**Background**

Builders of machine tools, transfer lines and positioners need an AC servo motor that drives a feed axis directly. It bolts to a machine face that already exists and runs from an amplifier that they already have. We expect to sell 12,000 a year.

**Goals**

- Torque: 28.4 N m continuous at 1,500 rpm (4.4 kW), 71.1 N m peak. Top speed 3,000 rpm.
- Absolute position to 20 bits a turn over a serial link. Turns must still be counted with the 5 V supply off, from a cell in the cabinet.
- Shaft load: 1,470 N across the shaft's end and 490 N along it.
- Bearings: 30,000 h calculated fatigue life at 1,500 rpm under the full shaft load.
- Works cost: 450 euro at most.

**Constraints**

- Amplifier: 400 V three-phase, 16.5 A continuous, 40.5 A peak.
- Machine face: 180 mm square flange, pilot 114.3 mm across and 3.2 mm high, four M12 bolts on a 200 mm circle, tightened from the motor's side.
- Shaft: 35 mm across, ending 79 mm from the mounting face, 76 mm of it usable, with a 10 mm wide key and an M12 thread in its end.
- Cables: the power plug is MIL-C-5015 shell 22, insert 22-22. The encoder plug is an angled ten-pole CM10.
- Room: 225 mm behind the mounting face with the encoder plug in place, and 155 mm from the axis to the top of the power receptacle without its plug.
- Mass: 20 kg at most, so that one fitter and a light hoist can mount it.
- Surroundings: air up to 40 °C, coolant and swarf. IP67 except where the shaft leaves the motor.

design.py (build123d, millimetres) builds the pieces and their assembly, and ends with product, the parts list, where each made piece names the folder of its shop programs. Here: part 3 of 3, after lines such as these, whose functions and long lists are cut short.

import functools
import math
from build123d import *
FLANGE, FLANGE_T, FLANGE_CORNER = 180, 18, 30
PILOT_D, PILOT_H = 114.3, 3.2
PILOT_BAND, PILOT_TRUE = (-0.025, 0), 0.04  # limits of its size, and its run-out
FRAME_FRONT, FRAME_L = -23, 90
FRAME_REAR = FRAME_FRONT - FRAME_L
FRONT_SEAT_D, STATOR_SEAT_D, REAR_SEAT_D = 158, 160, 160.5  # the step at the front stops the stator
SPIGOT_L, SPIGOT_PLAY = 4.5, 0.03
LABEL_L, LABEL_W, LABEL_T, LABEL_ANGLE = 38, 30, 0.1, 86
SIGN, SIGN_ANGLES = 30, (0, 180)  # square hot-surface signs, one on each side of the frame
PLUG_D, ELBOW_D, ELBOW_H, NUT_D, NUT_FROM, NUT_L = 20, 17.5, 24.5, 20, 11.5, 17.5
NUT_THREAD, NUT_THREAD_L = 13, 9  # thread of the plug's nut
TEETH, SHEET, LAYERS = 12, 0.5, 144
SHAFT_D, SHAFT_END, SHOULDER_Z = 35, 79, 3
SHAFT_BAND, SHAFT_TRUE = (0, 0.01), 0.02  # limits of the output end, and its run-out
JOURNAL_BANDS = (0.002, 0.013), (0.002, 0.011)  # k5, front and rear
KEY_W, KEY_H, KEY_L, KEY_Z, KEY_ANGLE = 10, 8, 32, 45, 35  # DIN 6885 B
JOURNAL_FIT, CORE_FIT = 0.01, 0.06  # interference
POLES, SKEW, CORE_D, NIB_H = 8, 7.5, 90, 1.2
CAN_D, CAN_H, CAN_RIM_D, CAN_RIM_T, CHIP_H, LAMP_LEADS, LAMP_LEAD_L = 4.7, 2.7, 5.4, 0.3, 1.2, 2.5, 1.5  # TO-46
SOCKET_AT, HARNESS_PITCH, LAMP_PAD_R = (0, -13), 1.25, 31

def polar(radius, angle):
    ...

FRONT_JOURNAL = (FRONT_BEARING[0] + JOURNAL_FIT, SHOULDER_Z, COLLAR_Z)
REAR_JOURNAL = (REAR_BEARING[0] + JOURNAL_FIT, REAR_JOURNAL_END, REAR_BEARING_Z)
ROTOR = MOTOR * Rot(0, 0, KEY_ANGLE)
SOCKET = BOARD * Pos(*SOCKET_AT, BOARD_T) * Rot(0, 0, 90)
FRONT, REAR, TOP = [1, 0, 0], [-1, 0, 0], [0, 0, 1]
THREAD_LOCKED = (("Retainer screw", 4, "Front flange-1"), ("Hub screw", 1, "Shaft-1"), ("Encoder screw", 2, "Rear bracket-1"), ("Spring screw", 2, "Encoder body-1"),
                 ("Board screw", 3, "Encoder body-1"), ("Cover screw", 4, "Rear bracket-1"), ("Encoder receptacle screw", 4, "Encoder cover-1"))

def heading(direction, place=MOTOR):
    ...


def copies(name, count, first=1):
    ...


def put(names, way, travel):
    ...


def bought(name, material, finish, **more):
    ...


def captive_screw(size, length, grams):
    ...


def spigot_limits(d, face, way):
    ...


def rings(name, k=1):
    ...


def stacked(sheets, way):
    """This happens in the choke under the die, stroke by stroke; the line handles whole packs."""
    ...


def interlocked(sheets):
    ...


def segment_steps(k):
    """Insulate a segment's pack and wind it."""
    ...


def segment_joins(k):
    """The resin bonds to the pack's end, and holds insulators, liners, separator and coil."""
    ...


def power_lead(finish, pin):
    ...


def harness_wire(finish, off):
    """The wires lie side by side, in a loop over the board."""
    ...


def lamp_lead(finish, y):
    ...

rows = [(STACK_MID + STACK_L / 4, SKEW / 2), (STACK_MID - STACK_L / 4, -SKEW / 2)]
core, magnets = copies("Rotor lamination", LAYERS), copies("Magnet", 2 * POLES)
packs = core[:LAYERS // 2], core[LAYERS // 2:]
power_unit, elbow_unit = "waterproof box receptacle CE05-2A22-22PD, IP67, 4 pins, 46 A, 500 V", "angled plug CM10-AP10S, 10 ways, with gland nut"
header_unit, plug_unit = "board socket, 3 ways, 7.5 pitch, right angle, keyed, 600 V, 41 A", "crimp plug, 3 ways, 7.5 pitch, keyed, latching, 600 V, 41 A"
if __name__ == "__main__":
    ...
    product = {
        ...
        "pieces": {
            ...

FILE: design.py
            # both are drawn 0.2 into the bearing that they press
            "Wave washer": bought("wave spring washer for bearing 6206, 61.6 x 52.3 x 0.7, 5.5 high free, 120 N at 2.8", "spring steel", "bright steel", grams=4.6, flexible=True),
            "Encoder wave washer": bought("wave spring washer for bearing 6801, 20.6 x 17 x 0.2, 3 high free, 20 N at 2", "spring steel", "bright steel", grams=0.2, flexible=True),
            "Hub spacer": bought("bearing spacer ring 12.1 x 14.5 x 2, ground faces", "stainless steel", "stainless steel", grams=0.8),
            "Shim ring": bought("shim ring 50 x 62 x 1, steel, DIN 988", "steel", "steel", grams=8.3),
            # O-rings are drawn round, midway between the faces that squeeze them; those on the spigots are stretched by 2%
            "Front O-ring": bought("O-ring 155 x 1.5, FKM 75", "rubber FKM", "black rubber", grams=1.7),
            "Rear O-ring": bought("O-ring 157 x 1.5, FKM 75", "rubber FKM", "black rubber", grams=1.7),
            "Bearing O-ring": bought("O-ring 62 x 1.5, FKM 75", "rubber FKM", "black rubber", grams=0.7),
            "Tail seal": bought("shaft lip seal 20 x 28 x 4, springless, FKM", "rubber FKM", "black rubber", grams=2),
            "Housing screw": {"bought": "ISO4762 M8x30", "finish": "blackened steel"},
            "Lock washer": bought("spring lock washer M8, DIN 7980, square section, 8.1 x 12.7 x 2", "spring steel", "blackened steel", grams=1),
            "Dowel": {"bought": "ISO2338 4x10"},
            "Hot-surface sign": bought("hot-surface sign ISO 7010 W017, 30 x 30, self-adhesive polyester film for 120 C", "PET", "#f9a800 plastic", grams=0.12),
            "Retainer screw": {"bought": "ISO7380 M4x10"},
            "Cover screw": {"bought": "ISO4762 M3x12", "finish": "blackened steel"},
            "Hub screw": {"bought": "ISO4762 M4x25"},
            "Earth screw": captive_screw(4, 8, grams=2.3),
            "Encoder screw": {"bought": "ISO7045 M3x4"},
            "Spring screw": {"bought": "ISO7045 M2.5x4"},
            "Board screw": {"bought": "ISO7045 M2.5x6"},
            "Encoder receptacle screw": {"bought": "ISO7045 M2.5x6", "finish": "nickel"},
            "Power receptacle screw": captive_screw(3, 10, grams=1.2),
            "Earth terminal": bought("crimp ring terminal M4, bare, 1.5-2.5 mm2", "copper, tinned", "tin", grams=0.7),
            "Power receptacle": bought(power_unit, "aluminium", "black paint", grams=30),
            "Power pin": bought(power_unit, "brass", "silver", grams=2.5),
            "Power header": bought(header_unit, "PA6-GF30", "white plastic", grams=3.3),
            "Header pin": bought(header_unit, "brass", "tin", grams=0.5),
            "Power plug": bought(plug_unit, "PA6-GF30", "white plastic", grams=2.5),
            "Plug contact": bought(plug_unit, "brass", "tin", grams=0.8),
            "Encoder receptacle": bought("flange receptacle CM10-R10P, 10 pins, 3 A", "zinc", "black paint", grams=12),
            "Encoder receptacle gasket": bought("flange gasket for CM10 receptacle", "rubber NBR", "black rubber", grams=0.4),
            "Elbow plug": bought(elbow_unit, "PA6-GF30", "#2a2a2c plastic", grams=20, threads=[{"male": True, "d": NUT_THREAD, "pitch": 1, "from": [0, NUT_FROM, ELBOW_H], "to": [0, NUT_FROM + NUT_THREAD_L, ELBOW_H]}]),
            "Gland nut": bought(elbow_unit, "PA6-GF30", "#2a2a2c plastic", grams=5, threads=[{"male": False, "d": NUT_THREAD, "pitch": 1, "from": [0, 0, 0], "to": [0, 0, NUT_THREAD_L]}]),
            "Code disc": bought("absolute encoder disc 48 x 16 x 1, chrome on glass, three nonius tracks", "glass", "clear", grams=4),
            "Counter magnet": bought("bonded ferrite ring magnet 24 x 16 x 1.5, two poles across", "ferrite", "dark grey plastic", grams=1.4),
            "Encoder lamp": bought("point-source infrared LED, TO-46 with flat window, 850 nm, 0.05 spot, 20 mA", "steel", "nickel", grams=0.3),
            "Collimator lens": bought("aspheric collimator lens 8 x 3, back focus 6", "glass", "clear", grams=0.3),
            "Photo sensor": bought("photodiode array chip with 20-bit nonius interpolator, QFN 6 x 6", "epoxy", "black plastic", grams=0.1),
            "Sensor mask": bought("encoder reticle 5 x 5 x 0.6, chrome on glass", "glass", "clear", grams=0.04),
            "Board socket": bought("board socket, 7 ways, 1.25 pitch, side entry, keyed, rated 125 C", "PPS-GF40", "white plastic", grams=0.3),
            "Harness plug": bought("crimp plug, 7 ways, 1.25 pitch, latching, rated 125 C", "PBT-GF30", "white plastic", grams=0.2),
        },
        "bodies": {
            "stator": ["Frame-1"],
            "rotor": ["Shaft-1", "Key-1", *core, *magnets, *copies("Balance ring", 2), "Magnet wrap-1", "Shaft circlip-1", "Front bearing inner ring-1", "Rear bearing inner ring-1",
                      "Encoder hub-1", "Hub circlip-1", "Hub screw-1", "Hub spacer-1", "Code disc-1", "Counter magnet-1", *copies("Encoder bearing inner ring", 2)],
        },
        "joins": [
            *[join for k in range(TEETH) for join in segment_joins(k)],
            *[[f"Stator lamination-{k * LAYERS + LAYERS // 2}", "Frame-1", "press"] for k in range(0, TEETH, 2)],
            ["Potting-1", "Frame-1", "glue"], ["Connection board-1", "Potting-1", "glue"], ["Power plug-1", "Power header-1", "snap"],
            *[join for pin in copies("Header pin", 3) for join in ([pin, "Power header-1", "press"], [pin, "Connection board-1", "solder"])],
            *[[contact, "Power plug-1", "press"] for contact in copies("Plug contact", 3)],
            ["Label-1", "Frame-1", "glue"], *[[sign, "Frame-1", "glue"] for sign in copies("Hot-surface sign", 2)], *[[dowel, "Frame-1", "press"] for dowel in copies("Dowel", 2)], ["Tail seal-1", "Rear bracket-1", "press"],
            *[join for pack in packs for join in interlocked(pack)],
            *[[piece, "Shaft-1", "press"] for piece in (*core, *copies("Balance ring", 2), "Key-1", "Front bearing inner ring-1", "Rear bearing inner ring-1")],
            *[[magnet, core[k // POLES * LAYERS // 2 + j], "glue"] for k, magnet in enumerate(magnets) for j in (1, LAYERS // 2 - 2)],
            *[["Magnet wrap-1", ring, "glue"] for ring in copies("Balance ring", 2)],
            ["Shaft circlip-1", "Shaft-1", "snap"], ["Hub circlip-1", "Encoder hub-1", "snap"],
            *[[ring, "Encoder hub-1", "press"] for ring in copies("Encoder bearing inner ring", 2)],
            *[[ring, "Encoder body-1", "glue"] for ring in copies("Encoder bearing outer ring", 2)],
            ["Encoder hub-1", "Shaft-1", "press"],  # a taper that the centre screw draws tight
            ["Code disc-1", "Encoder hub-1", "glue"], ["Counter magnet-1", "Code disc-1", "glue"], ["Sensor mask-1", "Photo sensor-1", "glue"],
            ["Encoder lamp-1", "Encoder body-1", "glue"], ["Collimator lens-1", "Encoder body-1", "glue"],
            ["Photo sensor-1", "Encoder board-1", "solder"], ["Board socket-1", "Encoder board-1", "solder"],
            *[[pin, "Power receptacle-1", "press"] for pin in copies("Power pin", 4)],  # they come seated in the receptacle's rubber insert
            ["Harness plug-1", "Board socket-1", "snap"], ["Elbow plug-1", "Encoder receptacle-1", "snap"],
            # thread lock, on each screw that has no spring washer
            *[[screw, piece, "glue"] for name, count, piece in THREAD_LOCKED for screw in copies(name, count)],
        ],
        "joints": [{"name": "shaft", "type": "hinge", "on": "stator", "moves": "rotor", "at": [0, 0, FLANGE / 2], "axis": FRONT}],
        # 148 turns a phase, each round 1.6 mWb, give 1.9 N m an ampere when warm: 31 N m at 16.5 A, 72 N m at 40.5 A, and 350 V of back voltage at 3000 rpm.
        "drives": [{"joint": "shaft", "by": ["Coil-1", "Magnet-1"], "rated": 28.4, "peak": 71.1, "speed": 18000, "brake": False}],
        "tools": [{"on": "Shaft-1", "at": [SHAFT_END, 0, FLANGE / 2], "payload_kg": 150}],  # no payload, but a pull of 1470 N across the shaft's end
        # Rails, both from the amplifier, which has the fuses, and whose torque-off input and overload trip cut the first:
        #   400 V three-phase, 16.5 A, 40.5 A peak: pins A, B, C - leads of 2.5 mm2 - keyed plug - connection board - four coils in series a phase, in star
        #   earth: pin D - lead of 2.5 mm2 - ring terminal in the rear bracket's box - bare joint faces and screws - frame, flange and cover
        #   5 V, 0.15 A: encoder receptacle 4, 9 - harness - encoder board: lamp, line driver, and the turn counter while it is on
        #   3.6 V from the backup cell, some 15 uA, only while the 5 V is off: encoder receptacle 6, 5 - harness - controller and the two magnetic latches that count turns
        #   screen: encoder receptacle 10 - harness - plated hole under a board screw - encoder body - encoder spring - rear bracket
        "cables": [
            *[power_lead(f"{colour} plastic", pin) for pin, colour in enumerate(("red", "white", "blue", "green"))],
            # screen, data, data, 0 V, 5 V, cell minus, cell plus
            *[harness_wire(f"{colour} rubber", (k - 3) * HARNESS_PITCH) for k, colour in enumerate(("green", "blue", "white", "black", "red", "brown", "orange"))],
            lamp_lead("red rubber", LAMP_LEADS / 2), lamp_lead("black rubber", -LAMP_LEADS / 2),
        ],
        "order": [
            {"put": ["Frame-1"]}, put("Dowel-1", FRONT, 15), put("Dowel-2", REAR, 15),
            *[segment_steps(k) for k in range(TEETH)],
            {"group": "stator", "steps": [{"put": ["@segment 1"]}, *[put(f"@segment {k + 1}", FRONT, 110) for k in range(1, TEETH)],
                                          put(copies("Phase separator", TEETH), REAR, 100), put("Connection board-1", REAR, 10), put(["Power header-1", *copies("Header pin", 3)], REAR, 10)]},
            # the frame is heated for this; a fixture clocks the ring from the dowel, so that the header lies under the box within a degree
            put("@stator", REAR, 110), {"put": ["Potting-1"], "in_place": "poured"},
            *[{"group": f"pack {k + 1}", "steps": stacked(pack, REAR)} for k, pack in enumerate(packs)],
            {"group": "flange", "steps": [{"put": ["Front flange-1"]}, put(rings("Front bearing"), FRONT, 35), put("Front O-ring-1", REAR, 10)]},

            {"group": "rotor", "steps": [
                {"put": ["Shaft-1"]}, put("Balance ring-1", REAR, 125), put("@pack 1", REAR, 120), put("@pack 2", REAR, 85), put("Balance ring-2", REAR, 50),
                *[put(magnet, heading((*polar(1, rows[k // POLES][1] + k * 360 / POLES), 0), ROTOR), 20) for k, magnet in enumerate(magnets)],
                {"put": ["Magnet wrap-1"], "in_place": "wound"}, put(rings("Rear bearing"), REAR, 30),
                # the press bears on the front bearing's inner ring, which lies open until the retainer is on
                put("@flange", FRONT, 115), put("Shaft circlip-1", FRONT, 85), put("Bearing retainer-1", FRONT, 90), put(copies("Retainer screw", 4), FRONT, 20)]},
            put("@rotor", FRONT, 140), put(copies("Lock washer", 4), FRONT, 20), put(copies("Housing screw", 4), FRONT, 50),
            {"group": "bracket", "steps": [{"put": ["Rear bracket-1"]}, put("Tail seal-1", FRONT, 45), put("Shim ring-1", FRONT, 45), put("Wave washer-1", FRONT, 45),
                                           put("Bearing O-ring-1", FRONT, 30), put("Rear O-ring-1", FRONT, 10)]},
            put("@bracket", REAR, 50), put(copies("Lock washer", 4, 5), REAR, 40), put(copies("Housing screw", 4, 5), REAR, 70),
            # the four leads are soldered and sleeved in the receptacle's cups at the bench; plug and earth terminal go down the box while the receptacle lies beside it
            put(["Power plug-1", *copies("Plug contact", 3)], TOP, 60), put("Earth terminal-1", TOP, 25), put("Earth screw-1", TOP, 30),
            put("Power gasket-1", TOP, 10), put(["Power receptacle-1", *copies("Power pin", 4)], TOP, 20), put(copies("Power receptacle screw", 4), TOP, 35),
            {"group": "board", "steps": [{"put": ["Encoder board-1"]}, put("Board socket-1", REAR, 10), put("Photo sensor-1", FRONT, 10), put("Sensor mask-1", FRONT, 10)]},
            {"group": "encoder", "steps": [
                {"put": ["Encoder body-1"]}, put("Encoder lamp-1", FRONT, 20), put("Collimator lens-1", REAR, 15), put(rings("Encoder bearing", 1), FRONT, 15), put("Encoder hub-1", REAR, 35),
                put("Hub spacer-1", FRONT, 25), put("Encoder wave washer-1", FRONT, 25), put(rings("Encoder bearing", 2), FRONT, 20), put("Hub circlip-1", FRONT, 20),
                # under a microscope the disc is nudged until its tracks run true within 0.002 on the hub's own bearings, then its glue is cured by light
                put("Code disc-1", REAR, 10), put("Counter magnet-1", REAR, 10), put("Encoder spring-1", FRONT, 20), put(copies("Spring screw", 2), FRONT, 20),
                # the board is shifted in its holes for the best signals and screwed down; the error that is left is measured against a master and stored in the EEPROM
                put("@board", REAR, 10), put(copies("Board screw", 3), REAR, 15)]},
            put("@encoder", REAR, 30), put("Hub screw-1", REAR, 50), put(copies("Encoder screw", 2), REAR, 35),
            put("Harness plug-1", heading((0, -1, 0), SOCKET), 8),  # it hangs on the cover's wires, and is plugged in with the cover held aside
            {"group": "cover", "steps": [{"put": ["Encoder cover-1"]}, put("Encoder receptacle gasket-1", TOP, 10), put("Encoder receptacle-1", TOP, 15), put(copies("Encoder receptacle screw", 4), TOP, 25)]},
            put("Cover gasket-1", REAR, 25), put("@cover", REAR, 25), put(copies("Cover screw", 4), REAR, 35),
            put(["Elbow plug-1", "Gland nut-1"], TOP, 20), put("Label-1", heading((*polar(1, LABEL_ANGLE), 0)), 15),
            *[put(f"Hot-surface sign-{k + 1}", heading((*polar(1, angle), 0)), 15) for k, angle in enumerate(SIGN_ANGLES)], put("Key-1", heading((1, 0, 0), ROTOR), 15),
        ],
        "show": [{"move": {"shaft": 90}, "seconds": 0.8}, {"move": {"shaft": 180}, "seconds": 0.8}, {"move": {"shaft": 1080}, "seconds": 2.4, "steady": True}, {"move": {"shaft": 0}, "seconds": 2}],
        "carries": [{"on": ["Shaft-1"], "newtons": 1470}],
        "tolerances": {
            "Frame": {"features": [spigot_limits(FRONT_SEAT_D, FRAME_FRONT, -1), spigot_limits(REAR_SEAT_D, FRAME_REAR, 1)]},
            "Front flange": {"features": [{"at": [PILOT_D / 2, 0, PILOT_H / 2], "size": list(PILOT_BAND), "position": PILOT_TRUE}, spigot_limits(FRONT_SEAT_D - SPIGOT_PLAY, FRAME_FRONT, -1)]},
            "Rear bracket": {"features": [spigot_limits(REAR_SEAT_D - SPIGOT_PLAY, FRAME_REAR, 1)]},
            "Shaft": {"features": [{"at": [-SHAFT_D / 2, 0, KEY_Z], "size": list(SHAFT_BAND), "position": SHAFT_TRUE},
                                   *[{"at": [-d / 2, 0, (end + shoulder) / 2], "size": [round(limit - JOURNAL_FIT, 3) for limit in band]}
                                     for (d, end, shoulder), band in zip((FRONT_JOURNAL, REAR_JOURNAL), JOURNAL_BANDS)]]},
        },
        "stands": False, "mounted": ["Front flange-1"],
        # IP67 but for the gap round the shaft, which ends at the sealed front bearing
        "spec": {"grams": 17500, "ip": 67, "volts": 400, "watts": 4400, "size": [280, 180, 228], "mates": [["Front flange-1", "PCD 200"], ["Shaft-1", "M12"]],
                 "loads": [{"joint": "shaft", "newton_metres": 71.1}, {"on": "Shaft-1", "newtons": 490, "way": REAR, "at": [SHAFT_END, 0, FLANGE / 2]}]},
    }
